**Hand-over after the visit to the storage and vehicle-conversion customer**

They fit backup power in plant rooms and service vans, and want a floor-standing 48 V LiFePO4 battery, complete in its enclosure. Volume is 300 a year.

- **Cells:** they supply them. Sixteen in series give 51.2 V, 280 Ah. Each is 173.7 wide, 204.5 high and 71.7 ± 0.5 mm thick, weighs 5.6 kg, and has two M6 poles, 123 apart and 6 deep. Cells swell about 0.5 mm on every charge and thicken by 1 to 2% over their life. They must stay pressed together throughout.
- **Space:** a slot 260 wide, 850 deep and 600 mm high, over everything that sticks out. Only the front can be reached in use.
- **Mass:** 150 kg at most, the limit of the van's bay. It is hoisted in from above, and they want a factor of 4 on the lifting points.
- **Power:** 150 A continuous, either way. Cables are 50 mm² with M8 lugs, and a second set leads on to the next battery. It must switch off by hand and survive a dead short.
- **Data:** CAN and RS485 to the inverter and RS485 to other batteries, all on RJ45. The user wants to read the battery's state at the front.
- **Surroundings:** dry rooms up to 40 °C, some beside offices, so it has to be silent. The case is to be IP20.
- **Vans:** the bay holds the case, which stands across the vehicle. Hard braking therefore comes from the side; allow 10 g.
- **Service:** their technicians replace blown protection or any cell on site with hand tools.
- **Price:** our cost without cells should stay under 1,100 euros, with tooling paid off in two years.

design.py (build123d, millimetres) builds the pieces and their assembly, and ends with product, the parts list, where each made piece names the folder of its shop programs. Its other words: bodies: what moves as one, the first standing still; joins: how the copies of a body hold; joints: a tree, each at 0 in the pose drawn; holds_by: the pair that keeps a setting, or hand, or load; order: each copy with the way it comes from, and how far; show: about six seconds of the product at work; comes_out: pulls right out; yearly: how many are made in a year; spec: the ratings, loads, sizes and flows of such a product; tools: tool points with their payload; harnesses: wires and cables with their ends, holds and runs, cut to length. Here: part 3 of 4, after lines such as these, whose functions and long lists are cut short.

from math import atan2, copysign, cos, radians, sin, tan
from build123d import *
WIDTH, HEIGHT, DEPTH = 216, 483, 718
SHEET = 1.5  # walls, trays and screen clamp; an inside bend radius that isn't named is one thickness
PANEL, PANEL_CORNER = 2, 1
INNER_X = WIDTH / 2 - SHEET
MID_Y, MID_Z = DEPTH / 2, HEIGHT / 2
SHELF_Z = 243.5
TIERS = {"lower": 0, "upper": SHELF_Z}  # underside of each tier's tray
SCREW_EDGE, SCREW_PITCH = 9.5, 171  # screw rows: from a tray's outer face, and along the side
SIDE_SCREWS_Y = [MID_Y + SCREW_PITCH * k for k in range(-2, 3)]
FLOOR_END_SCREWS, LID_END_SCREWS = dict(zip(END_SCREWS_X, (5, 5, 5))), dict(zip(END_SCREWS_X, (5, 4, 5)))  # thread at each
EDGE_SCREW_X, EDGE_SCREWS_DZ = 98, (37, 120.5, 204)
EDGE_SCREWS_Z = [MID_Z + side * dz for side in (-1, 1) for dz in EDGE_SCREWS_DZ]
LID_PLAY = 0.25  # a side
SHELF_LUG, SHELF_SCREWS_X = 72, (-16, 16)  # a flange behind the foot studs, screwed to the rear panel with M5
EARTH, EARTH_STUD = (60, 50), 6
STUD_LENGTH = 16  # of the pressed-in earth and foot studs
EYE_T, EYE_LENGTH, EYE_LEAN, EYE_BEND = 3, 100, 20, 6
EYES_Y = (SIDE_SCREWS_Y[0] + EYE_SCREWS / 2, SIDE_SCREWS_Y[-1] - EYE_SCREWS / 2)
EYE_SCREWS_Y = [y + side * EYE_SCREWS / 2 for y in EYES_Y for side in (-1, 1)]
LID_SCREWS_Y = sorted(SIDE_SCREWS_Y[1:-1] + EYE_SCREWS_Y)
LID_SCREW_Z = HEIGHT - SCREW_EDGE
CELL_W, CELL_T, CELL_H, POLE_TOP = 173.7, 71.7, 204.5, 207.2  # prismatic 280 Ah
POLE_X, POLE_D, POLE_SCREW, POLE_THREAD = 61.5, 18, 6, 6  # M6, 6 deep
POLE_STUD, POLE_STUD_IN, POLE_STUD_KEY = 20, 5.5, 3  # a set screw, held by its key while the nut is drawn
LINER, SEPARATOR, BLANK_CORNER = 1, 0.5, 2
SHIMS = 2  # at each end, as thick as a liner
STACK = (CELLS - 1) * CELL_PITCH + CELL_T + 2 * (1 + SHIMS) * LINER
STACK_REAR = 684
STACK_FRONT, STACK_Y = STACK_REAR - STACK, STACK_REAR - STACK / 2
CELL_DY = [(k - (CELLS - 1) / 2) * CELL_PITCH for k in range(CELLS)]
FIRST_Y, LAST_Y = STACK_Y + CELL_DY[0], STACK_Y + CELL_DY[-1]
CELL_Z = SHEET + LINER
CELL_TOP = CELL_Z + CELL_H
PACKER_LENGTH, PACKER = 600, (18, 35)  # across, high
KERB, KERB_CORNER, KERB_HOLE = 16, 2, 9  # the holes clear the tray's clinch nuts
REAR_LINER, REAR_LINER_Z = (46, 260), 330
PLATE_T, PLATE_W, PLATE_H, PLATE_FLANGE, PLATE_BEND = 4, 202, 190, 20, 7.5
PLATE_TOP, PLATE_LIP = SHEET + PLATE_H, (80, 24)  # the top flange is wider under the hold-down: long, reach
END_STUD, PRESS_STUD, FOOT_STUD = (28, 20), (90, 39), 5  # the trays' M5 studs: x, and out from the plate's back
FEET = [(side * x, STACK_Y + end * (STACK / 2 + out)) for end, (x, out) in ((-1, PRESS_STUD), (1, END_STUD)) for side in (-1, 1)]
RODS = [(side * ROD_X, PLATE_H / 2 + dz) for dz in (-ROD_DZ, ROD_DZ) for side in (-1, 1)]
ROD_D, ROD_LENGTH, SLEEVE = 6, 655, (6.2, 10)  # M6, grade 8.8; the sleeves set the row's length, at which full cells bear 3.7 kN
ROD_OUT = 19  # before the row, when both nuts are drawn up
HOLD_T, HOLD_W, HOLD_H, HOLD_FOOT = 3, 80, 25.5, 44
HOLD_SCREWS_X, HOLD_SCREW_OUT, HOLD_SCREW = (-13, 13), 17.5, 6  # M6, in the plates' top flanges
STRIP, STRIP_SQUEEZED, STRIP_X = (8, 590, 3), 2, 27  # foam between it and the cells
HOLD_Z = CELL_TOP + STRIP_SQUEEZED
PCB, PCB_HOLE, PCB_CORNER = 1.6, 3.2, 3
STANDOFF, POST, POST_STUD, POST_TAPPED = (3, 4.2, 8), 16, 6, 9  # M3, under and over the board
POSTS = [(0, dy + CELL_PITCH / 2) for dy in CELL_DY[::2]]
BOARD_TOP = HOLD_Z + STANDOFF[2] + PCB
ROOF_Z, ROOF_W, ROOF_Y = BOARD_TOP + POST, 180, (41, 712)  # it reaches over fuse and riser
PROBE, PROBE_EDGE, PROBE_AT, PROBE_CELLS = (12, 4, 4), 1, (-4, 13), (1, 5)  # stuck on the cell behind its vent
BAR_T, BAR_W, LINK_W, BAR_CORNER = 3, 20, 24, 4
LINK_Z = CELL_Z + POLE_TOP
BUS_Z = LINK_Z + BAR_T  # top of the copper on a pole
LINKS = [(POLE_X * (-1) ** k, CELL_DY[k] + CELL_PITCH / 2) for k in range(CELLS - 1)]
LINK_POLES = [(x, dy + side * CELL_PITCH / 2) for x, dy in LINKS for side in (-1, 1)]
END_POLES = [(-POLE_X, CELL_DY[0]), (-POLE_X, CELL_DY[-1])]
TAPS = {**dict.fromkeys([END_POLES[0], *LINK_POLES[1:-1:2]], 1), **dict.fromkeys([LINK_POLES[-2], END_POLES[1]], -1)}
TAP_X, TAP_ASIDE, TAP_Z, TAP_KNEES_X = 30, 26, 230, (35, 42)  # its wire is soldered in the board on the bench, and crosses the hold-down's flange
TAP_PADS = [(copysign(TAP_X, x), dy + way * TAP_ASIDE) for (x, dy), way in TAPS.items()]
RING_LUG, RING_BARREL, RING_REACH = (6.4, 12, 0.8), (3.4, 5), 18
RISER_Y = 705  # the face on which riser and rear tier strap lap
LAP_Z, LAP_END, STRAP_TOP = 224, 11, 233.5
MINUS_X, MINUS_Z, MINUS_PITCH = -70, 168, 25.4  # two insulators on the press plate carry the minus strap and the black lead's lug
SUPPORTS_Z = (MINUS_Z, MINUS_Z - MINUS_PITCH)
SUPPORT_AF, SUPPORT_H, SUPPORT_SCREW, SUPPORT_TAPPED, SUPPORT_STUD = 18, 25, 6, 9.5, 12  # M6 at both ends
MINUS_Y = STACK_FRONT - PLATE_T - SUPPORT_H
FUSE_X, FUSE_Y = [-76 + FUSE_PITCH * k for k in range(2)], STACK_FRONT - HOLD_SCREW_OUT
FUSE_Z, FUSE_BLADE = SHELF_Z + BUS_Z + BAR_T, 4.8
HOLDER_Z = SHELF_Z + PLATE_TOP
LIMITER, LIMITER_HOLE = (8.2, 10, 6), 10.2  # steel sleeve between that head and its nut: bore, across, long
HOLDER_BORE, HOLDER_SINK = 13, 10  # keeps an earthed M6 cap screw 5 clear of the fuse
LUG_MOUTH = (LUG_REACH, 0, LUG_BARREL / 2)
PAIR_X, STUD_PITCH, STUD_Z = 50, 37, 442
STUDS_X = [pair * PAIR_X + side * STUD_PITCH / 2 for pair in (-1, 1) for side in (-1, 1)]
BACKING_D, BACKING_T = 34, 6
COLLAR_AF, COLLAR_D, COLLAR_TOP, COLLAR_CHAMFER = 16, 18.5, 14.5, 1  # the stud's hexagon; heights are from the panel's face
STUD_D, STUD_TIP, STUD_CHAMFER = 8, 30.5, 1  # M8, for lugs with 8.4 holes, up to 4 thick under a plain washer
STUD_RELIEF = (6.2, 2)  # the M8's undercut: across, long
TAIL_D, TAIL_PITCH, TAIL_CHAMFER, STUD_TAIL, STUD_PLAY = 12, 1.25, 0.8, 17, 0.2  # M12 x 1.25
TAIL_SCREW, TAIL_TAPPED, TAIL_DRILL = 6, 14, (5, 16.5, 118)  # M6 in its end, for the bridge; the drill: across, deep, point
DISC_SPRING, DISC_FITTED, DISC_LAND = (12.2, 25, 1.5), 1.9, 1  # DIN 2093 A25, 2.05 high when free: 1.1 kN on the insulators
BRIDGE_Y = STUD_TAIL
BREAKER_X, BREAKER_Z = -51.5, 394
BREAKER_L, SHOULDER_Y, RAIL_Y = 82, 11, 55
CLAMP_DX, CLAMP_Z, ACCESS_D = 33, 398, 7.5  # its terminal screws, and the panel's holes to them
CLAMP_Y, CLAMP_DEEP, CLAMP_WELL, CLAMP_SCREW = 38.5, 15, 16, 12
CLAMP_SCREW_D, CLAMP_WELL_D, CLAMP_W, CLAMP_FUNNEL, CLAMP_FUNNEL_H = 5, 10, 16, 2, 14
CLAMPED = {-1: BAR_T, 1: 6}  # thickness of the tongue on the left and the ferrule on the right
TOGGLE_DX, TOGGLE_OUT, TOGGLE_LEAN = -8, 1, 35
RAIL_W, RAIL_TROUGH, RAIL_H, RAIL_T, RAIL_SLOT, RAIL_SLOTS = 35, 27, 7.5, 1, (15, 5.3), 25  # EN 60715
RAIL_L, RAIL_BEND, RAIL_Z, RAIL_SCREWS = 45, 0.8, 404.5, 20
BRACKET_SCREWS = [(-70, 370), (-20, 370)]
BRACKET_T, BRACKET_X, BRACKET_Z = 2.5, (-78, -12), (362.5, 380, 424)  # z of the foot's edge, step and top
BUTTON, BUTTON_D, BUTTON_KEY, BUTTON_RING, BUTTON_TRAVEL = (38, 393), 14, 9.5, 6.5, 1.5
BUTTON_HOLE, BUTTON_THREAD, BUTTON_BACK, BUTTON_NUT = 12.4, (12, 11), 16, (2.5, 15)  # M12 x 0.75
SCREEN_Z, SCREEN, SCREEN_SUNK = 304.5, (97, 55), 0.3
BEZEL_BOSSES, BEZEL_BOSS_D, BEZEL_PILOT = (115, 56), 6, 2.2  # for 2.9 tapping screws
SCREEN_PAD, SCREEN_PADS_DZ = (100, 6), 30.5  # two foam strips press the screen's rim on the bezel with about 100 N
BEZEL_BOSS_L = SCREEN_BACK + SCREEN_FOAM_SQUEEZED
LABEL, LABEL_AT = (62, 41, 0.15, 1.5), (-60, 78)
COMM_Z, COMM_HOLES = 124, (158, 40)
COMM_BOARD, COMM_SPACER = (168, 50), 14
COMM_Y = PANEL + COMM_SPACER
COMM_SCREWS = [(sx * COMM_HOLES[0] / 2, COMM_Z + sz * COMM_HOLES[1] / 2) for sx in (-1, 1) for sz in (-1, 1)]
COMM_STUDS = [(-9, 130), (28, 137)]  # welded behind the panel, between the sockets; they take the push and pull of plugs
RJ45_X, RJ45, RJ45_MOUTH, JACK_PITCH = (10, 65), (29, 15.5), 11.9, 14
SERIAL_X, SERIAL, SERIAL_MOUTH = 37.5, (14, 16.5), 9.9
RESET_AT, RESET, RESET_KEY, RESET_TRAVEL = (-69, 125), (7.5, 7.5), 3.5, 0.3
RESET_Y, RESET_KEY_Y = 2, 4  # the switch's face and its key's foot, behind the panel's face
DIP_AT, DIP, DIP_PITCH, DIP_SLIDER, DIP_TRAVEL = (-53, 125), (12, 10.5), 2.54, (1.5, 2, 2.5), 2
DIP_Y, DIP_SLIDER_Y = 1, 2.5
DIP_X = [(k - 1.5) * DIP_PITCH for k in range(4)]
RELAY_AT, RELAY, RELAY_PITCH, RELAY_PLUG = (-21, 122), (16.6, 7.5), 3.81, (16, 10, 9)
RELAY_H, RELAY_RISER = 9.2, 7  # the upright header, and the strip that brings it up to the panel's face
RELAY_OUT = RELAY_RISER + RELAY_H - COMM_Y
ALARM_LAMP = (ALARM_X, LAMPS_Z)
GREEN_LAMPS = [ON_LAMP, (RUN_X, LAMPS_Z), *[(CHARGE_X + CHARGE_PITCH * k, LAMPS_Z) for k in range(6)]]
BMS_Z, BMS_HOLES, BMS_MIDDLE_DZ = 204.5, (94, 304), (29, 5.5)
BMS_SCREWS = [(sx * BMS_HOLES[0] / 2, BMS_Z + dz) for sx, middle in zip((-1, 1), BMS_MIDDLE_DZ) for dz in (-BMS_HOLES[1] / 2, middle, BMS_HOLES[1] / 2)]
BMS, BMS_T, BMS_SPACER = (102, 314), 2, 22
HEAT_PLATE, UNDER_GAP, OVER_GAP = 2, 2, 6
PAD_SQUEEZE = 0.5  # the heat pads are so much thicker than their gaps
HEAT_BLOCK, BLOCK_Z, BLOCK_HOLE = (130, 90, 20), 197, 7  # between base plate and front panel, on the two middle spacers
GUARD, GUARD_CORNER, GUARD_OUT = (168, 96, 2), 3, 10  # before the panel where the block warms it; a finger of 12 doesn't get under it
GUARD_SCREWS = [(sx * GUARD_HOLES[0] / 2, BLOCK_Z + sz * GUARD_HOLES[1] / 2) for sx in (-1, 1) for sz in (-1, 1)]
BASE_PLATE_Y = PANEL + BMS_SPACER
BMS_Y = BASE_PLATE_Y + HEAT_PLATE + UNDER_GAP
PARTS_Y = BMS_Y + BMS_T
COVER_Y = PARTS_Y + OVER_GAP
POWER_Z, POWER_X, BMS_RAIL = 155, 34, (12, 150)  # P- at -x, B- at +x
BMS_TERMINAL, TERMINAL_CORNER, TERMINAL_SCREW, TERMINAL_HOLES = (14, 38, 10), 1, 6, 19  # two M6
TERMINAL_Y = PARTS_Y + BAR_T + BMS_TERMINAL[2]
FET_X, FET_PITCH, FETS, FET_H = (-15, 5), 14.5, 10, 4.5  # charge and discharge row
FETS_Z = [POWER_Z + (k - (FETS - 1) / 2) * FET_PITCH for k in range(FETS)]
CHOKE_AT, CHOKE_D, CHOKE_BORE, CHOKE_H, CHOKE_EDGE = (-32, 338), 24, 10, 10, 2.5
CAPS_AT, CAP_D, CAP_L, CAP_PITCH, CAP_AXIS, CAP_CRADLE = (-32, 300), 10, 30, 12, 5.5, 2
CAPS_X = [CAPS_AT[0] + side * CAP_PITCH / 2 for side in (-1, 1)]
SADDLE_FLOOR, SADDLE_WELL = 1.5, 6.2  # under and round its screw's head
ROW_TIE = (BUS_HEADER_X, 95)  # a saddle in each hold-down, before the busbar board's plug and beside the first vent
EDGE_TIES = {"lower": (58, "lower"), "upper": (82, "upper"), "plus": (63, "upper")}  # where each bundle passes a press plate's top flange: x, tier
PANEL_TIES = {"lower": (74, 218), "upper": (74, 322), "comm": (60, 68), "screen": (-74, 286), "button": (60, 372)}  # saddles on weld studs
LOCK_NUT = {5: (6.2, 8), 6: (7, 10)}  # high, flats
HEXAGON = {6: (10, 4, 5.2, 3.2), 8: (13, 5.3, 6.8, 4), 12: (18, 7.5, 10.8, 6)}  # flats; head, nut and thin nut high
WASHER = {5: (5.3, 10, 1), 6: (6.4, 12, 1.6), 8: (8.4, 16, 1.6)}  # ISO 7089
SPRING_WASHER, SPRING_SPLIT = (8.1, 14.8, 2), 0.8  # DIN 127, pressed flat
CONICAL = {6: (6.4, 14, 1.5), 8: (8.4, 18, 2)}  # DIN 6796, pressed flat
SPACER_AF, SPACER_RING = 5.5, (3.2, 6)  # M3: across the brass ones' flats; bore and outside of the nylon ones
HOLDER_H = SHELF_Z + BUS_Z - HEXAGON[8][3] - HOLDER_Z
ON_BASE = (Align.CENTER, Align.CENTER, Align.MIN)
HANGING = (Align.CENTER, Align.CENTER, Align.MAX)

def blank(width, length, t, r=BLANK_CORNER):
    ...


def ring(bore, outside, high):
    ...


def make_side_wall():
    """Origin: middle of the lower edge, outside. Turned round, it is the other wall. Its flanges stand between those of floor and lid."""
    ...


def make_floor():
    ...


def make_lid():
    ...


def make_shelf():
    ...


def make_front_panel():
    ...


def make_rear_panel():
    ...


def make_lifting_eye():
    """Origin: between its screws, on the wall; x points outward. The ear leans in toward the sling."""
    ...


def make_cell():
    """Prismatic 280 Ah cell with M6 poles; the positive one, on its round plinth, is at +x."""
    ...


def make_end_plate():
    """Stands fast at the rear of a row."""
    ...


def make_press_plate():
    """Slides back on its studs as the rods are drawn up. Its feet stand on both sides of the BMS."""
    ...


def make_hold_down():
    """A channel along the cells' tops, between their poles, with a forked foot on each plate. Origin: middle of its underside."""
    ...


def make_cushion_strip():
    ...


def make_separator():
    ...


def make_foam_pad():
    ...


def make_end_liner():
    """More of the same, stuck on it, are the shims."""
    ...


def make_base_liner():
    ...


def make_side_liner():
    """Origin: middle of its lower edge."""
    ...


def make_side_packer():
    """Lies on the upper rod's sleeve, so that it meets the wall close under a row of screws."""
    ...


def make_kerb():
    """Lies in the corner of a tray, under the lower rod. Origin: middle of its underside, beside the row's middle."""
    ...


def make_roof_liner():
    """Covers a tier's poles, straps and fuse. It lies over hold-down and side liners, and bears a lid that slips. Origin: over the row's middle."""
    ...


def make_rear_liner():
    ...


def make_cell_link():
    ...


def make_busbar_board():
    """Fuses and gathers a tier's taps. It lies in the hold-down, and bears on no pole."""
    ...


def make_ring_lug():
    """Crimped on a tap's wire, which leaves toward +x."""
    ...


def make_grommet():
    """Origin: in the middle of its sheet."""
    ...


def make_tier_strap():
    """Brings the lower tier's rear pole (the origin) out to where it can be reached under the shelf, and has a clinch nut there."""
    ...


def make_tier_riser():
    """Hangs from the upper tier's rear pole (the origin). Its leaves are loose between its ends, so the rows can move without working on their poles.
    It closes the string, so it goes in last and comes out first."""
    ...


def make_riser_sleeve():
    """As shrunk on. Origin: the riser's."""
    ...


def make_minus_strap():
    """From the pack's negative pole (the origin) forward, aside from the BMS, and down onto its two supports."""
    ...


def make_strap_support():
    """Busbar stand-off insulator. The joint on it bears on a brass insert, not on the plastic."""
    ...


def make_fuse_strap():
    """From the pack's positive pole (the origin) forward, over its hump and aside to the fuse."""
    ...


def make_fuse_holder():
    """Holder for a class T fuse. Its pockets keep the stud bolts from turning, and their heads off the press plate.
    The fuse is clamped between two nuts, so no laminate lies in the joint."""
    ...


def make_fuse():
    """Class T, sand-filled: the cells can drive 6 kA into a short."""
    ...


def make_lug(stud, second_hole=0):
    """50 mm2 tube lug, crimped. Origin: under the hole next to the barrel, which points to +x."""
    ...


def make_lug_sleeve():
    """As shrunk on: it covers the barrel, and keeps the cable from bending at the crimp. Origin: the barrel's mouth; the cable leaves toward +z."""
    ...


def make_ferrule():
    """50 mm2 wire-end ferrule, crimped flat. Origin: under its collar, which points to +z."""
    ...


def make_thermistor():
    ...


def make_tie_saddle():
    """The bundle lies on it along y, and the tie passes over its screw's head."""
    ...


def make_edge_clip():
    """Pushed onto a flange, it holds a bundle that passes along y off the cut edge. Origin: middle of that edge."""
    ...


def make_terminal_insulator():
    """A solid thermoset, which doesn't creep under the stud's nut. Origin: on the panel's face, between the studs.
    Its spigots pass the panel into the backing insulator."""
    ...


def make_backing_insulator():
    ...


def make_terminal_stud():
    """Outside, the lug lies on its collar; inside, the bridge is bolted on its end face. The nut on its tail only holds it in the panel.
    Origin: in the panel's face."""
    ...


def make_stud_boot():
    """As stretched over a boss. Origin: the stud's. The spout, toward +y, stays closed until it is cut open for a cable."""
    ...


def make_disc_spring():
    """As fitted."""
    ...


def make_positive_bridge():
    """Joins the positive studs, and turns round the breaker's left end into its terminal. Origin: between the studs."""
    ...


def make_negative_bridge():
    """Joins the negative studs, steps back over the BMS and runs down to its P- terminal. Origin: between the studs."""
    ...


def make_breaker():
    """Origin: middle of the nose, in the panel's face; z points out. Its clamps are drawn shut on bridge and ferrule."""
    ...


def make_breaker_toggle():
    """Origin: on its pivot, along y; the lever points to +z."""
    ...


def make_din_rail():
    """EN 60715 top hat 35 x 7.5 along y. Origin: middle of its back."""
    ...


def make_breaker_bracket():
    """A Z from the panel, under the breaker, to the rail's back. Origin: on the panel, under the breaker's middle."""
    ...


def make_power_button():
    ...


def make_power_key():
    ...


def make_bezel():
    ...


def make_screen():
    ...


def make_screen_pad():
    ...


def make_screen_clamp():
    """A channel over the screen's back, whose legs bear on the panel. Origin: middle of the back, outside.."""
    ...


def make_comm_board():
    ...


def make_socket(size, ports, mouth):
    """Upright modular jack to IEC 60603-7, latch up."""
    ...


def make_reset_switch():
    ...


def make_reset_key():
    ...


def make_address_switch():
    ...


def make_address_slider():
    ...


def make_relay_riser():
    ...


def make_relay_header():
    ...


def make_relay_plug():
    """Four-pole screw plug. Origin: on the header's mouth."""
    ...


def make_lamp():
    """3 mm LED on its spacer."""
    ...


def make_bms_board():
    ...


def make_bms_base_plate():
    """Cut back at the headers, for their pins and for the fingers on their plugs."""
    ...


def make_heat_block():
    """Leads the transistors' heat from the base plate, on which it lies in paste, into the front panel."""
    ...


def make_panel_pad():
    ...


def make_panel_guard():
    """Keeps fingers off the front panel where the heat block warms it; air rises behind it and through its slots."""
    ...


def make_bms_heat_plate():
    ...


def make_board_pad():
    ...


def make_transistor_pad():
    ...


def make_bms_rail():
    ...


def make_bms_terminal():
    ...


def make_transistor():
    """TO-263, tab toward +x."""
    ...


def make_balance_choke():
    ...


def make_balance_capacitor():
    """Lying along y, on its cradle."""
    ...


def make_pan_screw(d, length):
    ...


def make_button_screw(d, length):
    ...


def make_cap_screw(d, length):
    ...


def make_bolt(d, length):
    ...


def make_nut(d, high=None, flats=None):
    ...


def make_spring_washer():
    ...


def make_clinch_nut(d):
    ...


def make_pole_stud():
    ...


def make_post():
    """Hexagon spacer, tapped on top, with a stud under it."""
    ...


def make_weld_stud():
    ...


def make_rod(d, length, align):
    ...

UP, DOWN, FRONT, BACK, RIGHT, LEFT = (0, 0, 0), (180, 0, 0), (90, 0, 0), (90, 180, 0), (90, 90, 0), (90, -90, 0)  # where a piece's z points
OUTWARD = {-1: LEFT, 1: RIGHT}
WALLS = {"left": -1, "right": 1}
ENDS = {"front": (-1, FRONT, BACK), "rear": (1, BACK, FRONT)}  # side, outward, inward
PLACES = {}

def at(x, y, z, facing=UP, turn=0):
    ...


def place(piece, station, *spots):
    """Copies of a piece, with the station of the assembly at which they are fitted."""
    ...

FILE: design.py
def place_case():
    place("Floor", "lower", at(0, MID_Y, 0))
    place("Shelf", "upper", at(0, MID_Y, SHELF_Z))
    place("Lid", "lid", at(0, MID_Y, HEIGHT, DOWN))
    place("Front panel", "front", at(0, PANEL, 0, FRONT))
    place("Rear panel", "rear", at(0, DEPTH - PANEL, 0, BACK))
    place("Rear liner", "rear", at(-POLE_X, DEPTH - PANEL, REAR_LINER_Z, FRONT))
    nut_x, nut_dy = INNER_X - SHEET, MID_Y - PANEL - SHEET
    for wall, s in WALLS.items():
        place("Side wall", wall, at(s * WIDTH / 2, MID_Y, 0, turn=90 - 90 * s))
        place("Clinch nut M4", wall, *[at(s * EDGE_SCREW_X, MID_Y + e * nut_dy, z, inward) for e, _, inward in ENDS.values() for z in EDGE_SCREWS_Z])
        for tier, z in TIERS.items():
            place("Clinch nut M4", tier, *[at(s * nut_x, y, z + SCREW_EDGE, OUTWARD[-s]) for y in SIDE_SCREWS_Y])
            place("Pan screw M4x8", tier, *[at(s * WIDTH / 2, y, z + SCREW_EDGE, OUTWARD[s]) for y in SIDE_SCREWS_Y[1:-1]])
            place("Button screw M4x8", tier, *[at(s * WIDTH / 2, y, z + SCREW_EDGE, OUTWARD[s]) for y in SIDE_SCREWS_Y[::4]])
        place("Clinch nut M5", "lid", *[at(s * (nut_x - LID_PLAY), y, LID_SCREW_Z, OUTWARD[-s]) for y in LID_SCREWS_Y])
        place("Pan screw M5x10", "lid", *[at(s * WIDTH / 2, y, LID_SCREW_Z, OUTWARD[s]) for y in SIDE_SCREWS_Y[1:-1]])
        place("Lifting eye", wall, *[at(s * WIDTH / 2, y, LID_SCREW_Z, turn=90 - 90 * s) for y in EYES_Y])
        place("Pan screw M5x10", "eyes", *[at(s * (WIDTH / 2 + EYE_T), y, LID_SCREW_Z, OUTWARD[s]) for y in EYE_SCREWS_Y])
    for end, (e, outward, inward) in ENDS.items():
        place("Pan screw M4x8", end, *[at(s * EDGE_SCREW_X, MID_Y + e * MID_Y, z, outward) for s in (-1, 1) for z in EDGE_SCREWS_Z])
        for tray_name, z, play, screws in (("lower", SCREW_EDGE, 0, FLOOR_END_SCREWS), ("lid", LID_SCREW_Z, LID_PLAY, LID_END_SCREWS)):
            for x, d in screws.items():
                place(f"Clinch nut M{d}", tray_name, at(x, MID_Y + e * (nut_dy - play), z, inward))
                place({4: "Pan screw M4x8", 5: "Button screw M5x8"}[d], "ends", at(x, MID_Y + e * MID_Y, z, outward))
    for x in SHELF_SCREWS_X:
        place("Clinch nut M5", "upper", at(x, MID_Y + nut_dy, SHELF_Z + SCREW_EDGE, FRONT))
        place("Button screw M5x8", "ends", at(x, DEPTH, SHELF_Z + SCREW_EDGE, BACK))
    place("Earth stud", "earth", at(EARTH[0], DEPTH - PANEL, EARTH[1], BACK))
    place("Conical washer M6", "earth", at(EARTH[0], DEPTH, EARTH[1], BACK))
    place("Lock nut M6", "earth", at(EARTH[0], DEPTH + CONICAL[6][2], EARTH[1], BACK))


def place_bolted(fastener, station, seats):
    """An M6 joint in the power path: a conical washer, and a bolt or nut, on each seat."""
    place("Conical washer M6", station, *seats)
    place(fastener, station, *[seat * Pos(0, 0, CONICAL[6][2]) for seat in seats])


def place_module(tier, z):
    middle = z + CELL_Z + CELL_H / 2
    faces = [STACK_Y + dy - CELL_T / 2 for dy in CELL_DY[1:]]
    place("Foot stud", tier, *[at(x, y, z) for x, y in FEET])
    place("Washer M5", tier, *[at(x, y, z + SHEET + PLATE_T) for x, y in FEET])
    place("Lock nut M5", tier, *[at(x, y, z + SHEET + PLATE_T + WASHER[5][2]) for x, y in FEET])
    place("Base liner", tier, at(0, STACK_Y, z + SHEET))
    # The string runs back through the lower tier and forward through the upper one.
    place("Cell", tier, *[at(0, STACK_Y + dy, z + CELL_Z, turn=180 * ((k + (tier == "upper")) % 2)) for k, dy in enumerate(CELL_DY)])
    place("Separator", tier, *[at(0, y, middle, FRONT) for y in faces])
    place("Foam pad", tier, *[at(0, y - SEPARATOR, middle, FRONT) for y in faces])
    place("End liner", tier, at(0, STACK_FRONT, middle, BACK), at(0, STACK_REAR, middle, FRONT))
    place("Shim", tier, *[at(0, STACK_Y + e * (STACK / 2 - k * LINER), middle, inward) for e, _, inward in ENDS.values() for k in range(1, SHIMS + 1)])
    place("Press plate", tier, at(0, STACK_FRONT, z + SHEET, turn=180))
    place("End plate", tier, at(0, STACK_REAR, z + SHEET))
    place("Side liner", tier, *[at(s * CELL_W / 2, STACK_Y, z + CELL_Z, OUTWARD[s]) for s in (-1, 1)])
    place("Kerb", tier, *[at(s * (INNER_X - SHEET - KERB / 2), STACK_Y, z + SHEET) for s in (-1, 1)])
    place("Side packer", tier, *[at(s * ((CELL_W + PACKER[0]) / 2 + LINER), STACK_Y, z + SHEET + RODS[-1][1] + SLEEVE[1] / 2) for s in (-1, 1)])
    place("Tie rod", tier, *[at(x, STACK_FRONT - ROD_OUT, z + SHEET + dz, FRONT) for x, dz in RODS])
    place("Rod sleeve", tier, *[at(x, STACK_FRONT, z + SHEET + dz, BACK) for x, dz in RODS])
    seats = [at(x, STACK_Y + e * (STACK / 2 + PLATE_T), z + SHEET + dz, outward) for e, outward, _ in ENDS.values() for x, dz in RODS]
    place("Washer M6", tier, *seats)
    place("Lock nut M6", tier, *[seat * Pos(0, 0, WASHER[6][2]) for seat in seats])

def place_row_top(tier, z):
    place("Hold-down", tier, at(0, STACK_Y, z + HOLD_Z))
    place("Cushion strip", tier, *[at(s * STRIP_X, STACK_Y, z + HOLD_Z, DOWN) for s in (-1, 1)])
    place("Grommet", tier, *[at(copysign((HOLD_W - HOLD_T) / 2, x), STACK_Y + dy, z + TAP_Z, OUTWARD[copysign(1, x)]) for x, dy in TAP_PADS])
    for end, (e, _, _) in ENDS.items():
        station, grip, screw = ("holder", HOLDER_H - HOLDER_SINK, "Cap screw M6x16") if (tier, end) == ("upper", "front") else (f"{tier} hold-down", HOLD_T, "Bolt M6x12")
        seats = [at(x, STACK_Y + e * (STACK / 2 + HOLD_SCREW_OUT), z + PLATE_TOP + grip) for x in HOLD_SCREWS_X]
        place("Washer M6", station, *seats)
        place(screw, station, *[seat * Pos(0, 0, WASHER[6][2]) for seat in seats])
    for piece, level in (("Standoff", HOLD_Z), ("Post", BOARD_TOP), ("Button screw M3x8", ROOF_Z + LINER)):
        place(piece, tier, *[at(x, STACK_Y + dy, z + level) for x, dy in POSTS])
    place("Busbar board", tier, at(0, STACK_Y, z + BOARD_TOP - PCB))
    place("Roof liner", tier, at(0, STACK_Y, z + ROOF_Z))
    for y in (STACK_Y + CELL_DY[k] for k in PROBE_CELLS):
        place("Thermistor", tier, at(PROBE_AT[0], y + PROBE_AT[1], z + CELL_TOP))
    place("Cell link", tier, *[at(x, STACK_Y + dy, z + LINK_Z) for x, dy in LINKS])
    for station, poles in ((tier, LINK_POLES), (f"{tier} front", END_POLES[:1]), (f"{tier} rear", END_POLES[1:])):
        place("Pole stud", tier, *[at(x, STACK_Y + dy, z + LINK_Z + POLE_STUD - POLE_STUD_IN) for x, dy in poles])
        place("Ring lug", station, *[at(x, STACK_Y + dy, z + BUS_Z, turn=90 * TAPS[x, dy]) for x, dy in poles if (x, dy) in TAPS])
        place_bolted("Nut M6", station, [at(x, STACK_Y + dy, z + BUS_Z + RING_LUG[2] * ((x, dy) in TAPS)) for x, dy in poles])


def place_power_path():
    top = SHELF_Z + BUS_Z
    place("Support stud", "lower", *[at(MINUS_X, STACK_FRONT, z, FRONT) for z in SUPPORTS_Z])
    place("Strap support", "lower front", *[at(MINUS_X, MINUS_Y + SUPPORT_H, z, FRONT) for z in SUPPORTS_Z])
    place("Minus strap", "lower front", at(-POLE_X, FIRST_Y, LINK_Z))
    place("Lug M6", "minus", at(MINUS_X, MINUS_Y - BAR_T, SUPPORTS_Z[-1], FRONT, -90))
    place_bolted("Bolt M6x16", "minus", [at(MINUS_X, MINUS_Y - 2 * BAR_T, z, FRONT) for z in SUPPORTS_Z])
    place("Tier strap", "lower rear", at(-POLE_X, LAST_Y, LINK_Z))
    place("Clinch nut M6", "lower rear", at(-POLE_X, RISER_Y - BAR_T, LAP_Z, FRONT))
    for piece in ("Tier riser", "Riser sleeve"):
        place(piece, "upper rear", at(-POLE_X, LAST_Y, SHELF_Z + LINK_Z))
    place_bolted("Bolt M6x12", "lap", [at(-POLE_X, RISER_Y + BAR_T, LAP_Z, BACK)])
    place("Fuse strap", "upper front", at(-POLE_X, FIRST_Y, SHELF_Z + LINK_Z))
    place("Fuse holder", "holder", at(0, FUSE_Y, HOLDER_Z))
    for x in FUSE_X:
        place("Bolt M8x30", "holder", at(x, FUSE_Y, HOLDER_Z + HOLDER_H - LIMITER[2], DOWN))
        place("Stud sleeve", "holder", at(x, FUSE_Y, HOLDER_Z + HOLDER_H - LIMITER[2]))
        place("Thin nut M8", "holder", at(x, FUSE_Y, HOLDER_Z + HOLDER_H))
        place("Conical washer M8", "fuse", at(x, FUSE_Y, FUSE_Z + FUSE_BLADE))
        place("Nut M8", "fuse", at(x, FUSE_Y, FUSE_Z + FUSE_BLADE + CONICAL[8][2]))
    place("Lug M8", "fuse", at(FUSE_X[1], FUSE_Y, top))
    place("Fuse", "fuse", at(sum(FUSE_X) / 2, FUSE_Y, FUSE_Z))


def place_terminals():
    for s, bridge in ((-1, "Positive bridge"), (1, "Negative bridge")):
        place("Terminal insulator", "terminals", at(s * PAIR_X, 0, STUD_Z, FRONT))
        place("Backing insulator", "terminals", at(s * PAIR_X, PANEL, STUD_Z, BACK))
        place(bridge, "bridges", at(s * PAIR_X, BRIDGE_Y, STUD_Z))
    for x in STUDS_X:
        place("Terminal stud", "terminals", at(x, 0, STUD_Z, FRONT))
        place("Disc spring", "terminals", at(x, PANEL + BACKING_T, STUD_Z, BACK))
        place("Thin nut M12", "terminals", at(x, PANEL + BACKING_T + DISC_FITTED, STUD_Z, BACK))
        place_bolted("Bolt M6x16", "bridges", [at(x, BRIDGE_Y + BAR_T, STUD_Z, BACK)])
        place("Spring washer", "terminals", at(x, -COLLAR_TOP, STUD_Z, FRONT))
        place("Terminal nut", "terminals", at(x, -COLLAR_TOP - SPRING_WASHER[2], STUD_Z, FRONT))
        place("Red boot" if x < 0 else "Black boot", "terminals", at(x, 0, STUD_Z, FRONT))


def place_controls():
    back = RAIL_Y + RAIL_H
    place("Breaker", "breaker", at(BREAKER_X, 0, BREAKER_Z, FRONT))
    place("Breaker toggle", "breaker", at(BREAKER_X + TOGGLE_DX, -TOGGLE_OUT, BREAKER_Z, FRONT) * Rot(0, TOGGLE_LEAN, 0))
    place("Breaker screw", "breaker", *[at(BREAKER_X + s * CLAMP_DX, CLAMP_Y - gap / 2 - CLAMP_SCREW, CLAMP_Z, FRONT) for s, gap in CLAMPED.items()])
    place("Ferrule", "breaker", at(BREAKER_X + BREAKER_L / 2, CLAMP_Y, CLAMP_Z, RIGHT))
    place("DIN rail", "breaker", at(BREAKER_X, back, RAIL_Z, FRONT))
    place("Breaker bracket", "breaker", at(BREAKER_X, PANEL, BRACKET_Z[1]))
    for z in (RAIL_Z - RAIL_SCREWS / 2, RAIL_Z + RAIL_SCREWS / 2):
        place("Clinch nut M4", "breaker", at(BREAKER_X, back + BRACKET_T, z, BACK))
        place("Pan screw M4x8", "breaker", at(BREAKER_X, back - RAIL_T, z, FRONT))
    place("Clinch nut M3", "breaker", *[at(x, PANEL + BRACKET_T, z, BACK) for x, z in BRACKET_SCREWS])
    place("Button screw M3x8", "breaker", *[at(x, 0, z, FRONT) for x, z in BRACKET_SCREWS])
    for piece in ("Power button", "Power key"):
        place(piece, "button", at(BUTTON[0], 0, BUTTON[1], FRONT))
    place("Button nut", "button", at(BUTTON[0], PANEL, BUTTON[1], BACK))
    for piece in ("Bezel", "Screen"):
        place(piece, "screen", at(0, 0, SCREEN_Z, FRONT))
    place("Screen pad", "screen", *[at(0, BEZEL_BOSS_L, SCREEN_Z + s * SCREEN_PADS_DZ, FRONT) for s in (-1, 1)])
    place("Screen clamp", "screen", at(0, BEZEL_BOSS_L + SHEET, SCREEN_Z, FRONT))
    place("Tapping screw", "screen", *[at(0, BEZEL_BOSS_L + SHEET, SCREEN_Z, BACK) * boss for boss in GridLocations(*BEZEL_BOSSES, 2, 2)])
    place("Rating label", "front", at(LABEL_AT[0], 0, LABEL_AT[1], FRONT))


def place_comm_board():
    place("Comm board", "comm", at(0, COMM_Y + PCB, COMM_Z, FRONT))
    for piece, spots in (("RJ45 socket", [(x, COMM_Z) for x in RJ45_X]), ("Serial socket", [(SERIAL_X, COMM_Z)]), ("Reset switch", [RESET_AT]),
                         ("Address switch", [DIP_AT]), ("Relay riser", [RELAY_AT]), ("Green lamp", GREEN_LAMPS), ("Red lamp", [ALARM_LAMP])):
        place(piece, "comm", *[at(x, COMM_Y, z, FRONT) for x, z in spots])
    place("Reset key", "comm", at(RESET_AT[0], RESET_KEY_Y, RESET_AT[1], FRONT))
    place("Address slider", "comm", *[at(DIP_AT[0] + dx, DIP_SLIDER_Y, DIP_AT[1] + DIP_TRAVEL / 2, FRONT) for dx in DIP_X])
    place("Relay header", "comm", at(RELAY_AT[0], COMM_Y - RELAY_RISER, RELAY_AT[1], FRONT))
    place("Relay plug", "comm", at(RELAY_AT[0], -RELAY_OUT, RELAY_AT[1], FRONT))
    for x, z in COMM_SCREWS:
        place("Spacer M3x14", "comm", at(x, PANEL, z, BACK))
        place("Button screw M3x8", "comm", at(x, 0, z, FRONT))
    place("Weld stud", "comm", *[at(x, PANEL, z, BACK) for x, z in COMM_STUDS])
    place("Pan screw M3x8", "comm", *[at(x, COMM_Y + PCB, z, BACK) for x, z in COMM_SCREWS + COMM_STUDS])


def place_bms():
    for piece, y in (("BMS base plate", BASE_PLATE_Y), ("BMS board", BMS_Y), ("BMS heat plate", COVER_Y)):
        place(piece, "bms", at(0, y, BMS_Z, BACK))
    place("Panel pad", "bms", at(0, PANEL - PAD_SQUEEZE, BLOCK_Z, BACK))
    place("Heat block", "bms", at(0, BASE_PLATE_Y - HEAT_BLOCK[2], BLOCK_Z, BACK))
    place("Board pad", "bms", at(0, BMS_Y - UNDER_GAP, POWER_Z, BACK))
    place("Transistor pad", "bms", at(sum(FET_X) / 2, PARTS_Y + FET_H - PAD_SQUEEZE, POWER_Z, BACK))
    for x, z in BMS_SCREWS:
        place("Pan screw M3x8", "bms", at(x, 0, z, FRONT))
        place("Spacer M3x22", "bms", at(x, PANEL, z, BACK))
        place("Spacer ring 2", "bms", at(x, BMS_Y - UNDER_GAP, z, BACK))
        place("Spacer ring 6", "bms", at(x, PARTS_Y, z, BACK))
        place("Pan screw M3x20", "bms", at(x, COVER_Y + HEAT_PLATE, z, BACK))
    for x, turn in zip(FET_X, (180, 0)):  # drains face each other
        place("Transistor", "bms", *[at(x, PARTS_Y, z, BACK, turn) for z in FETS_Z])
    for x, station in ((-POWER_X, "bms"), (POWER_X, "black lead")):
        place("BMS rail", "bms", at(x, PARTS_Y, POWER_Z, BACK))
        place("BMS terminal", "bms", at(x, PARTS_Y + BAR_T, POWER_Z, BACK))
        place_bolted("Bolt M6x12", station, [at(x, TERMINAL_Y + BAR_T, POWER_Z + s * TERMINAL_HOLES / 2, BACK) for s in (-1, 1)])
    place("Two-hole lug", "black lead", at(POWER_X, TERMINAL_Y, POWER_Z - TERMINAL_HOLES / 2, BACK, -90))
    place("Balance choke", "bms", at(CHOKE_AT[0], PARTS_Y, CHOKE_AT[1], BACK))
    place("Balance capacitor", "bms", *[at(x, PARTS_Y, CAPS_AT[1], BACK) for x in CAPS_X])
    place("Panel guard", "guard", at(0, -GUARD_OUT, BLOCK_Z, FRONT))
    for x, z in GUARD_SCREWS:
        place("Guard spacer", "guard feet", at(x, 0, z, FRONT))
        place("Button screw M3x6", "guard feet", at(x, PANEL, z, BACK))
        place("Button screw M3x6", "guard", at(x, -GUARD_OUT - GUARD[2], z, FRONT))


LUGS = ("Lug M8", "Two-hole lug", "Lug M6")


def place_harness_parts():
    for station, spot in (PLACES[lug][0] for lug in LUGS):
        place("Lug sleeve", station, spot * Location(LUG_MOUTH, (0, 90, 0)))
    seats = {f"{tier} tie": [at(*ROW_TIE, z + HOLD_Z + STANDOFF[2])] for tier, z in TIERS.items()}
    seats["panel ties"] = [at(x, PANEL + COMM_SPACER, z, BACK) for x, z in PANEL_TIES.values()]
    for tier, z in TIERS.items():
        place("Standoff", tier, at(*ROW_TIE, z + HOLD_Z))
    place("Weld stud", "panel ties", *[at(x, PANEL, z, BACK) for x, z in PANEL_TIES.values()])
    for station, spots in seats.items():
        place("Tie saddle", station, *spots)
        place("Pan screw M3x8", station, *[spot * Pos(0, 0, SADDLE_FLOOR) for spot in spots])
    for x, tier in EDGE_TIES.values():
        place("Edge clip", tier, at(x, STACK_FRONT - PLATE_FLANGE, TIERS[tier] + PLATE_TOP - PLATE_T / 2, FRONT))


place_case()
for tier_name, tier_z in TIERS.items():
    place_module(tier_name, tier_z)
    place_row_top(tier_name, tier_z)
place_power_path()
place_terminals()
place_controls()
place_comm_board()
place_bms()
place_harness_parts()


def copies(piece, shape):
    return [spot * shape for _, spot in PLACES[piece]]


if __name__ == "__main__":
    assembly = Compound(children=[
        *copies("Floor", make_floor()),  # Floor
        *copies("Shelf", make_shelf()),  # Shelf
        *copies("Lid", make_lid()),  # Lid
        *copies("Side wall", make_side_wall()),  # Side wall
        *copies("Front panel", make_front_panel()),  # Front panel
        *copies("Rear panel", make_rear_panel()),  # Rear panel
        *copies("Lifting eye", make_lifting_eye()),  # Lifting eye
        *copies("Cell", make_cell()),  # Cell
        *copies("End plate", make_end_plate()),  # End plate
        *copies("Press plate", make_press_plate()),  # Press plate
        *copies("Hold-down", make_hold_down()),  # Hold-down
        *copies("Cushion strip", make_cushion_strip()),  # Cushion strip
        *copies("Separator", make_separator()),  # Separator
        *copies("Foam pad", make_foam_pad()),  # Foam pad
        *copies("End liner", make_end_liner()),  # End liner
        *copies("Shim", make_end_liner()),  # Shim
        *copies("Side packer", make_side_packer()),  # Side packer
        *copies("Kerb", make_kerb()),  # Kerb
        *copies("Base liner", make_base_liner()),  # Base liner
        *copies("Side liner", make_side_liner()),  # Side liner
        *copies("Roof liner", make_roof_liner()),  # Roof liner
        *copies("Rear liner", make_rear_liner()),  # Rear liner
        *copies("Tie rod", make_rod(ROD_D, ROD_LENGTH, HANGING)),  # Tie rod
        *copies("Rod sleeve", ring(*SLEEVE, STACK)),  # Rod sleeve
        *copies("Busbar board", make_busbar_board()),  # Busbar board
        *copies("Cell link", make_cell_link()),  # Cell link
        *copies("Ring lug", make_ring_lug()),  # Ring lug
        *copies("Grommet", make_grommet()),  # Grommet
        *copies("Thermistor", make_thermistor()),  # Thermistor
        *copies("Tier riser", make_tier_riser()),  # Tier riser
        *copies("Riser sleeve", make_riser_sleeve()),  # Riser sleeve
        *copies("Tier strap", make_tier_strap()),  # Tier strap
        *copies("Minus strap", make_minus_strap()),  # Minus strap
        *copies("Strap support", make_strap_support()),  # Strap support
        *copies("Fuse strap", make_fuse_strap()),  # Fuse strap
        *copies("Fuse holder", make_fuse_holder()),  # Fuse holder
        *copies("Stud sleeve", ring(*LIMITER)),  # Stud sleeve
        *copies("Fuse", make_fuse()),  # Fuse
        *copies("Lug M6", make_lug(6, MINUS_PITCH)),  # Lug M6
        *copies("Lug M8", make_lug(8)),  # Lug M8
        *copies("Two-hole lug", make_lug(6, TERMINAL_HOLES)),  # Two-hole lug
        *copies("Lug sleeve", make_lug_sleeve()),  # Lug sleeve
        *copies("Ferrule", make_ferrule()),  # Ferrule
        *copies("Terminal insulator", make_terminal_insulator()),  # Terminal insulator
        *copies("Backing insulator", make_backing_insulator()),  # Backing insulator
        *copies("Terminal stud", make_terminal_stud()),  # Terminal stud
        *copies("Red boot", make_stud_boot()),  # Red boot
        *copies("Black boot", make_stud_boot()),  # Black boot
        *copies("Positive bridge", make_positive_bridge()),  # Positive bridge
        *copies("Negative bridge", make_negative_bridge()),  # Negative bridge
        *copies("Breaker", make_breaker()),  # Breaker
        *copies("Breaker toggle", make_breaker_toggle()),  # Breaker toggle
        *copies("Breaker screw", make_pan_screw(CLAMP_SCREW_D, CLAMP_SCREW)),  # Breaker screw
        *copies("DIN rail", make_din_rail()),  # DIN rail
        *copies("Breaker bracket", make_breaker_bracket()),  # Breaker bracket
        *copies("Power button", make_power_button()),  # Power button
        *copies("Power key", make_power_key()),  # Power key
        *copies("Button nut", make_nut(BUTTON_THREAD[0], *BUTTON_NUT)),  # Button nut
        *copies("Bezel", make_bezel()),  # Bezel
        *copies("Screen", make_screen()),  # Screen
        *copies("Screen pad", make_screen_pad()),  # Screen pad
        *copies("Screen clamp", make_screen_clamp()),  # Screen clamp
        *copies("Rating label", blank(*LABEL)),  # Rating label
        *copies("Panel guard", make_panel_guard()),  # Panel guard
        *copies("Guard spacer", make_nut(3, GUARD_OUT, SPACER_AF)),  # Guard spacer
        *copies("Comm board", make_comm_board()),  # Comm board
        *copies("RJ45 socket", make_socket(RJ45, 2, RJ45_MOUTH)),  # RJ45 socket
        *copies("Serial socket", make_socket(SERIAL, 1, SERIAL_MOUTH)),  # Serial socket
        *copies("Reset switch", make_reset_switch()),  # Reset switch
        *copies("Reset key", make_reset_key()),  # Reset key
        *copies("Address switch", make_address_switch()),  # Address switch
        *copies("Address slider", make_address_slider()),  # Address slider
        *copies("Relay riser", make_relay_riser()),  # Relay riser
        *copies("Relay header", make_relay_header()),  # Relay header
        *copies("Relay plug", make_relay_plug()),  # Relay plug
        *copies("Green lamp", make_lamp()),  # Green lamp
        *copies("Red lamp", make_lamp()),  # Red lamp
        *copies("BMS board", make_bms_board()),  # BMS board
        *copies("BMS base plate", make_bms_base_plate()),  # BMS base plate
        *copies("BMS heat plate", make_bms_heat_plate()),  # BMS heat plate
        *copies("Heat block", make_heat_block()),  # Heat block
        *copies("Panel pad", make_panel_pad()),  # Panel pad
        *copies("Board pad", make_board_pad()),  # Board pad
        *copies("Transistor pad", make_transistor_pad()),  # Transistor pad
        *copies("BMS rail", make_bms_rail()),  # BMS rail
        *copies("BMS terminal", make_bms_terminal()),  # BMS terminal
        *copies("Transistor", make_transistor()),  # Transistor
        *copies("Balance choke", make_balance_choke()),  # Balance choke
        *copies("Balance capacitor", make_balance_capacitor()),  # Balance capacitor
        *copies("Tie saddle", make_tie_saddle()),  # Tie saddle
        *copies("Edge clip", make_edge_clip()),  # Edge clip
        *copies("Standoff", ring(*STANDOFF)),  # Standoff
        *copies("Post", make_post()),  # Post
        *copies("Spacer M3x14", make_nut(3, COMM_SPACER, SPACER_AF)),  # Spacer M3x14
        *copies("Spacer M3x22", make_nut(3, BMS_SPACER, SPACER_AF)),  # Spacer M3x22
        *copies("Spacer ring 2", ring(*SPACER_RING, UNDER_GAP)),  # Spacer ring 2
        *copies("Spacer ring 6", ring(*SPACER_RING, OVER_GAP)),  # Spacer ring 6
        *copies("Pan screw M3x8", make_pan_screw(3, 8)),  # Pan screw M3x8
        *copies("Pan screw M3x20", make_pan_screw(3, 20)),  # Pan screw M3x20
        *copies("Pan screw M4x8", make_pan_screw(4, 8)),  # Pan screw M4x8
        *copies("Pan screw M5x10", make_pan_screw(5, 10)),  # Pan screw M5x10
        *copies("Tapping screw", make_pan_screw(2.9, 9.5)),  # Tapping screw
        *copies("Button screw M3x6", make_button_screw(3, 6)),  # Button screw M3x6
        *copies("Button screw M3x8", make_button_screw(3, 8)),  # Button screw M3x8
        *copies("Button screw M4x8", make_button_screw(4, 8)),  # Button screw M4x8
        *copies("Button screw M5x8", make_button_screw(5, 8)),  # Button screw M5x8
        *copies("Cap screw M6x16", make_cap_screw(6, 16)),  # Cap screw M6x16
        *copies("Pole stud", make_pole_stud()),  # Pole stud
        *copies("Earth stud", make_rod(EARTH_STUD, STUD_LENGTH, ON_BASE)),  # Earth stud
        *copies("Bolt M6x12", make_bolt(6, 12)),  # Bolt M6x12
        *copies("Bolt M6x16", make_bolt(6, 16)),  # Bolt M6x16
        *copies("Bolt M8x30", make_bolt(8, 30)),  # Bolt M8x30
        *copies("Foot stud", make_rod(FOOT_STUD, STUD_LENGTH, ON_BASE)),  # Foot stud
        *copies("Support stud", make_rod(SUPPORT_SCREW, SUPPORT_STUD, ON_BASE)),  # Support stud
        *copies("Weld stud", make_weld_stud()),  # Weld stud
        *copies("Clinch nut M3", make_clinch_nut(3)),  # Clinch nut M3
        *copies("Clinch nut M4", make_clinch_nut(4)),  # Clinch nut M4
        *copies("Clinch nut M5", make_clinch_nut(5)),  # Clinch nut M5
        *copies("Clinch nut M6", make_clinch_nut(6)),  # Clinch nut M6
        *copies("Lock nut M5", make_nut(5, *LOCK_NUT[5])),  # Lock nut M5
        *copies("Lock nut M6", make_nut(6, *LOCK_NUT[6])),  # Lock nut M6
        *copies("Nut M6", make_nut(6)),  # Nut M6
        *copies("Nut M8", make_nut(8)),  # Nut M8
        *copies("Terminal nut", make_nut(8)),  # Terminal nut
        *copies("Thin nut M8", make_nut(8, HEXAGON[8][3])),  # Thin nut M8
        *copies("Thin nut M12", make_nut(12, HEXAGON[12][3])),  # Thin nut M12
        *copies("Washer M5", ring(*WASHER[5])),  # Washer M5
        *copies("Washer M6", ring(*WASHER[6])),  # Washer M6
        *copies("Spring washer", make_spring_washer()),  # Spring washer
        *copies("Conical washer M6", ring(*CONICAL[6])),  # Conical washer M6
        *copies("Conical washer M8", ring(*CONICAL[8])),  # Conical washer M8
        *copies("Disc spring", make_disc_spring()),  # Disc spring
    ])


# ======== The product: pieces and joins

def names(piece, station=None):
    return [f"{piece}-{k}" for k, (its, _) in enumerate(PLACES[piece], 1) if station in (None, its)]


def made(material, finish, *pieces, **more):
    return {piece: {"folder": piece.lower().replace(" ", "_").replace("-", "_"), "material": material, "finish": finish, **more} for piece in pieces}


def bought(name, material, finish, grams, **more):
    return {"bought": name, "material": material, "finish": finish, "grams": grams, **more}


def thread(d, pitch, z0, z1, x=0, y=0, male=False):
    return {"male": male, "d": d, "pitch": pitch, "from": [x, y, z0], "to": [x, y, z1]}


BREAKER_UNIT = "modular DC circuit breaker, 1 pole, 200 A 250 V 10 kA"
BUTTON_UNIT = "momentary push button switch 12 mm with red ring lamp 3 V and four leads"
RESET_UNIT = "tactile switch 7.5 x 7.5, 12 V 50 mA"
ADDRESS_UNIT = "DIP switch, 4 ways, on riser, 24 V 25 mA"
RELAY_UNIT = "pluggable terminal block, 4 poles at 3.81, 8 A"

PIECES = {
    **made("galvanised steel DX51D", "zinc steel", "Floor", "Shelf", "Lid", "Side wall", "Hold-down"),
    **made("galvanised steel DX51D", "zinc steel", "Rear panel", "Breaker bracket", "Screen clamp"),
    **made("structural steel S355", "zinc steel", "Lifting eye", "End plate", "Press plate"),
    **made("galvanised steel DX51D", "#e6dad6 paint", "Front panel"),
    **made("G10 laminate", "#d8c84a plastic", "Separator", "End liner", "Base liner", "Side liner", "Roof liner", "Rear liner", "Backing insulator"),
    **made("G10 laminate", "#d8c84a plastic", "Shim", folder="end_liner"),
    **made("G10 laminate", "black plastic", "Panel guard"),
    **made("PVC", "#b8281e plastic", "Red boot"),  # soft, for 105 C
    **made("PVC", "black plastic", "Black boot", folder="red_boot"),
    **made("ABS V0", "grey plastic", "Side packer", "Kerb"),
    **made("foam", "black foam", "Foam pad", "Cushion strip", "Screen pad"),  # microcellular polyurethane for cell stacks, V-0, under 5 % set
    **made("FR4", "#1f6b3a plastic", "Busbar board", "Comm board", "BMS board"),
    **made("copper ETP", "tin", "Tier strap", "Minus strap", "Positive bridge", "Negative bridge", "BMS rail"),
    **made("laminated busbar copper", "tin", "Cell link", "Tier riser", "Fuse strap"),
    **made("brass C360", "tin", "BMS terminal", threads=[thread(TERMINAL_SCREW, 1, BMS_TERMINAL[2], 0, y=s * TERMINAL_HOLES / 2) for s in (-1, 1)]),
    **made("GPO-3 laminate", "#a8322a plastic", "Fuse holder"),
    **made("BMC", "#f4e6cc plastic", "Terminal insulator"),
    **made("brass C360", "brass", "Terminal stud", threads=[thread(STUD_D, 1.25, STUD_TIP, COLLAR_TOP + STUD_RELIEF[1], male=True), thread(TAIL_D, TAIL_PITCH, -STUD_TAIL, -BACKING_T, male=True),
                                                            thread(TAIL_SCREW, 1, -STUD_TAIL, TAIL_TAPPED - STUD_TAIL)]),
    **made("PC-ABS V0", "black plastic", "Bezel"),
    **made("aluminium 5052-H32", "black anodised aluminium", "BMS base plate", "BMS heat plate"),
    **made("aluminium 6061-T6", "aluminium", "Heat block"),
    **made("silicone", "grey rubber", "Board pad", "Transistor pad", "Panel pad"),  # soft heat-conducting gap filler
    "Cell": bought("prismatic LiFePO4 cell 3.2 V 280 Ah", "aluminium 3003-H14", "#2a62b8 plastic", 5600,
                   threads=[thread(POLE_SCREW, 1, POLE_TOP, POLE_TOP - POLE_THREAD, x=s * POLE_X) for s in (-1, 1)]),
    "Rod sleeve": bought(f"epoxy-glass tube 6.2 x 10, {STACK:.0f} long", "G10 laminate", "#d8c84a plastic", 53),
    "Ring lug": bought("crimp ring terminal 0.5 mm2 M6", "copper", "tin", 1),
    "Grommet": bought("rubber grommet for a 6 hole in 3 sheet", "rubber", "black rubber", 0.3),
    "Riser sleeve": bought("heat-shrink busbar sleeving 20 x 3", "PVC", "orange plastic", 6),
    "Thermistor": bought("NTC thermistor probe 10k with twin lead", "cast epoxy", "black plastic", 0.4),
    "Fuse": bought("class T fuse 200 A 160 V DC 20 kA", "copper", "tin", 85),
    "Stud sleeve": bought("steel spacer sleeve 8.2 x 10 x 6", "mild steel S235", "zinc steel", 1.2),
    "Strap support": bought("busbar stand-off insulator, hexagon 18 x 25, M6 brass inserts", "BMC", "#a8322a plastic", 20,
                            threads=[thread(SUPPORT_SCREW, 1, 0, SUPPORT_TAPPED), thread(SUPPORT_SCREW, 1, SUPPORT_H, SUPPORT_H - SUPPORT_TAPPED)]),
    "Lug M6": bought("tube cable lug 50 mm2, two M6 at 25.4", "copper", "tin", 45),
    "Lug M8": bought("tube cable lug 50 mm2 M8", "copper", "tin", 32),
    "Two-hole lug": bought("tube cable lug 50 mm2, two M6 at 19", "copper", "tin", 42),
    "Lug sleeve": bought("heat-shrink sleeving 18 to 6, adhesive-lined, 125 C", "cross-linked polyolefin", "black plastic", 1.5),
    "Ferrule": bought("wire-end ferrule terminal 50 mm2", "copper", "tin", 8),
    "Breaker": bought(BREAKER_UNIT, "PA6-GF30 V0", "#f0dcc0 plastic", 165,
                      threads=[thread(CLAMP_SCREW_D, 0.8, -SHOULDER_Y - CLAMP_WELL, gap / 2 - CLAMP_Y, s * CLAMP_DX, CLAMP_Z - BREAKER_Z) for s, gap in CLAMPED.items()]),
    "Breaker screw": bought(BREAKER_UNIT, "bolt steel 23MnB4", "blackened steel", 3, threads=[thread(CLAMP_SCREW_D, 0.8, 0, -CLAMP_SCREW, male=True)]),
    "Breaker toggle": bought(BREAKER_UNIT, "PA6-GF30 V0", "#1c4c8c plastic", 4),
    "DIN rail": bought("top-hat rail EN 60715 35 x 7.5, slotted, 45 long", "steel DC01", "zinc steel", 15),
    "Power button": bought(BUTTON_UNIT, "aluminium 6061-T6", "#d8381e paint", 5, threads=[thread(BUTTON_THREAD[0], 0.75, 0, -BUTTON_THREAD[1], male=True)]),
    "Power key": bought(BUTTON_UNIT, "PC", "#f0481e plastic", 0.5),
    "Button nut": bought("panel nut M12 x 0.75", "brass C360", "nickel", 1.5, threads=[thread(BUTTON_THREAD[0], 0.75, 0, BUTTON_NUT[0])]),
    "Screen": bought("4.3 inch colour touch display module 12 V 1.5 W", "glass", "#4a8cf5 plastic", 95),
    "Rating label": bought("self-adhesive polyester label 62 x 41", "PET", "#f6e0c2 plastic", 0.5),
    "Guard spacer": bought(f"nylon hexagon spacer M3 x {GUARD_OUT}, tapped through", "PA6", "black plastic", 0.2, threads=[thread(3, 0.5, 0, GUARD_OUT)]),
    "RJ45 socket": bought("twin RJ45 socket 8P8C, upright", "PBT-GF30 V0", "black plastic", 7),
    "Serial socket": bought("RJ12 socket 6P6C, upright", "PBT-GF30 V0", "black plastic", 3),
    "Reset switch": bought(RESET_UNIT, "PA6", "black plastic", 1),
    "Reset key": bought(RESET_UNIT, "PA6", "black plastic", 0.1),
    "Address switch": bought(ADDRESS_UNIT, "PBT-GF30 V0", "#b8281e plastic", 2),
    "Address slider": bought(ADDRESS_UNIT, "PBT-GF30 V0", "white plastic", 0.01),
    "Relay riser": bought("raised socket strip, 4 poles at 3.81, 7 high, 8 A", "PA6 V0", "black plastic", 1.5),
    "Relay header": bought(RELAY_UNIT, "PA6 V0", "#7fa868 plastic", 2),
    "Relay plug": bought(RELAY_UNIT, "PA6 V0", "#7fa868 plastic", 3),
    "Green lamp": bought("LED 3 mm green 2 V 5 mA on spacer", "PC", "#7ed848 plastic", 0.3),
    "Red lamp": bought("LED 3 mm red 2 V 5 mA on spacer", "PC", "#f85a48 plastic", 0.3),
    "Transistor": bought("MOSFET TO-263 100 V 2 milliohm, 0.65 W", "epoxy moulding compound", "black plastic", 1.5),
    "Balance choke": bought("toroidal choke 47 uH 5 A", "copper", "copper", 16),
    "Balance capacitor": bought("supercapacitor 10 F 3 V, 10 x 30", "aluminium 1050-H14", "#203060 plastic", 3.5),
    "Tie saddle": bought("screw-on cable tie mount 13 x 8 for M3, heat-stabilised", "PA6 V0", "white plastic", 0.5),
    "Edge clip": bought("edge clip with cable tie mount, for sheet of 3 to 6, heat-stabilised", "PA6 V0", "black plastic", 1.2),
    **{f"Spacer M3x{n}": bought(f"hexagon spacer M3 x {n}, tapped through", "brass C360", "brass", 0.16 * n, threads=[thread(3, 0.5, 0, n)]) for n in (COMM_SPACER, BMS_SPACER)},
    "Post": bought(f"hexagon spacer M3 x {POST}, male and female", "brass C360", "brass", 3, threads=[thread(3, 0.5, 0, -POST_STUD, male=True), thread(3, 0.5, POST, POST - POST_TAPPED)]),
    "Standoff": {"bought": f"STANDOFF M3x{STANDOFF[2]}"},
    **{f"Spacer ring {n}": bought(f"nylon spacer 3.2 x 6 x {n}", "PA6", "white plastic", 0.025 * n) for n in (UNDER_GAP, OVER_GAP)},
    **{f"Pan screw {size}": {"bought": f"ISO7045 {size}"} for size in ("M3x8", "M3x20", "M4x8", "M5x10")},
    **{f"Button screw {size}": {"bought": f"ISO7380 {size}", "finish": "stainless steel"} for size in ("M3x6", "M3x8", "M4x8", "M5x8")},
    **{f"Bolt {size}": {"bought": f"ISO4017 {size}"} for size in ("M6x12", "M6x16", "M8x30")},
    "Earth stud": {"bought": f"STUD M{EARTH_STUD}x{STUD_LENGTH}"},
    "Cap screw M6x16": {"bought": "ISO4762 M6x16"},
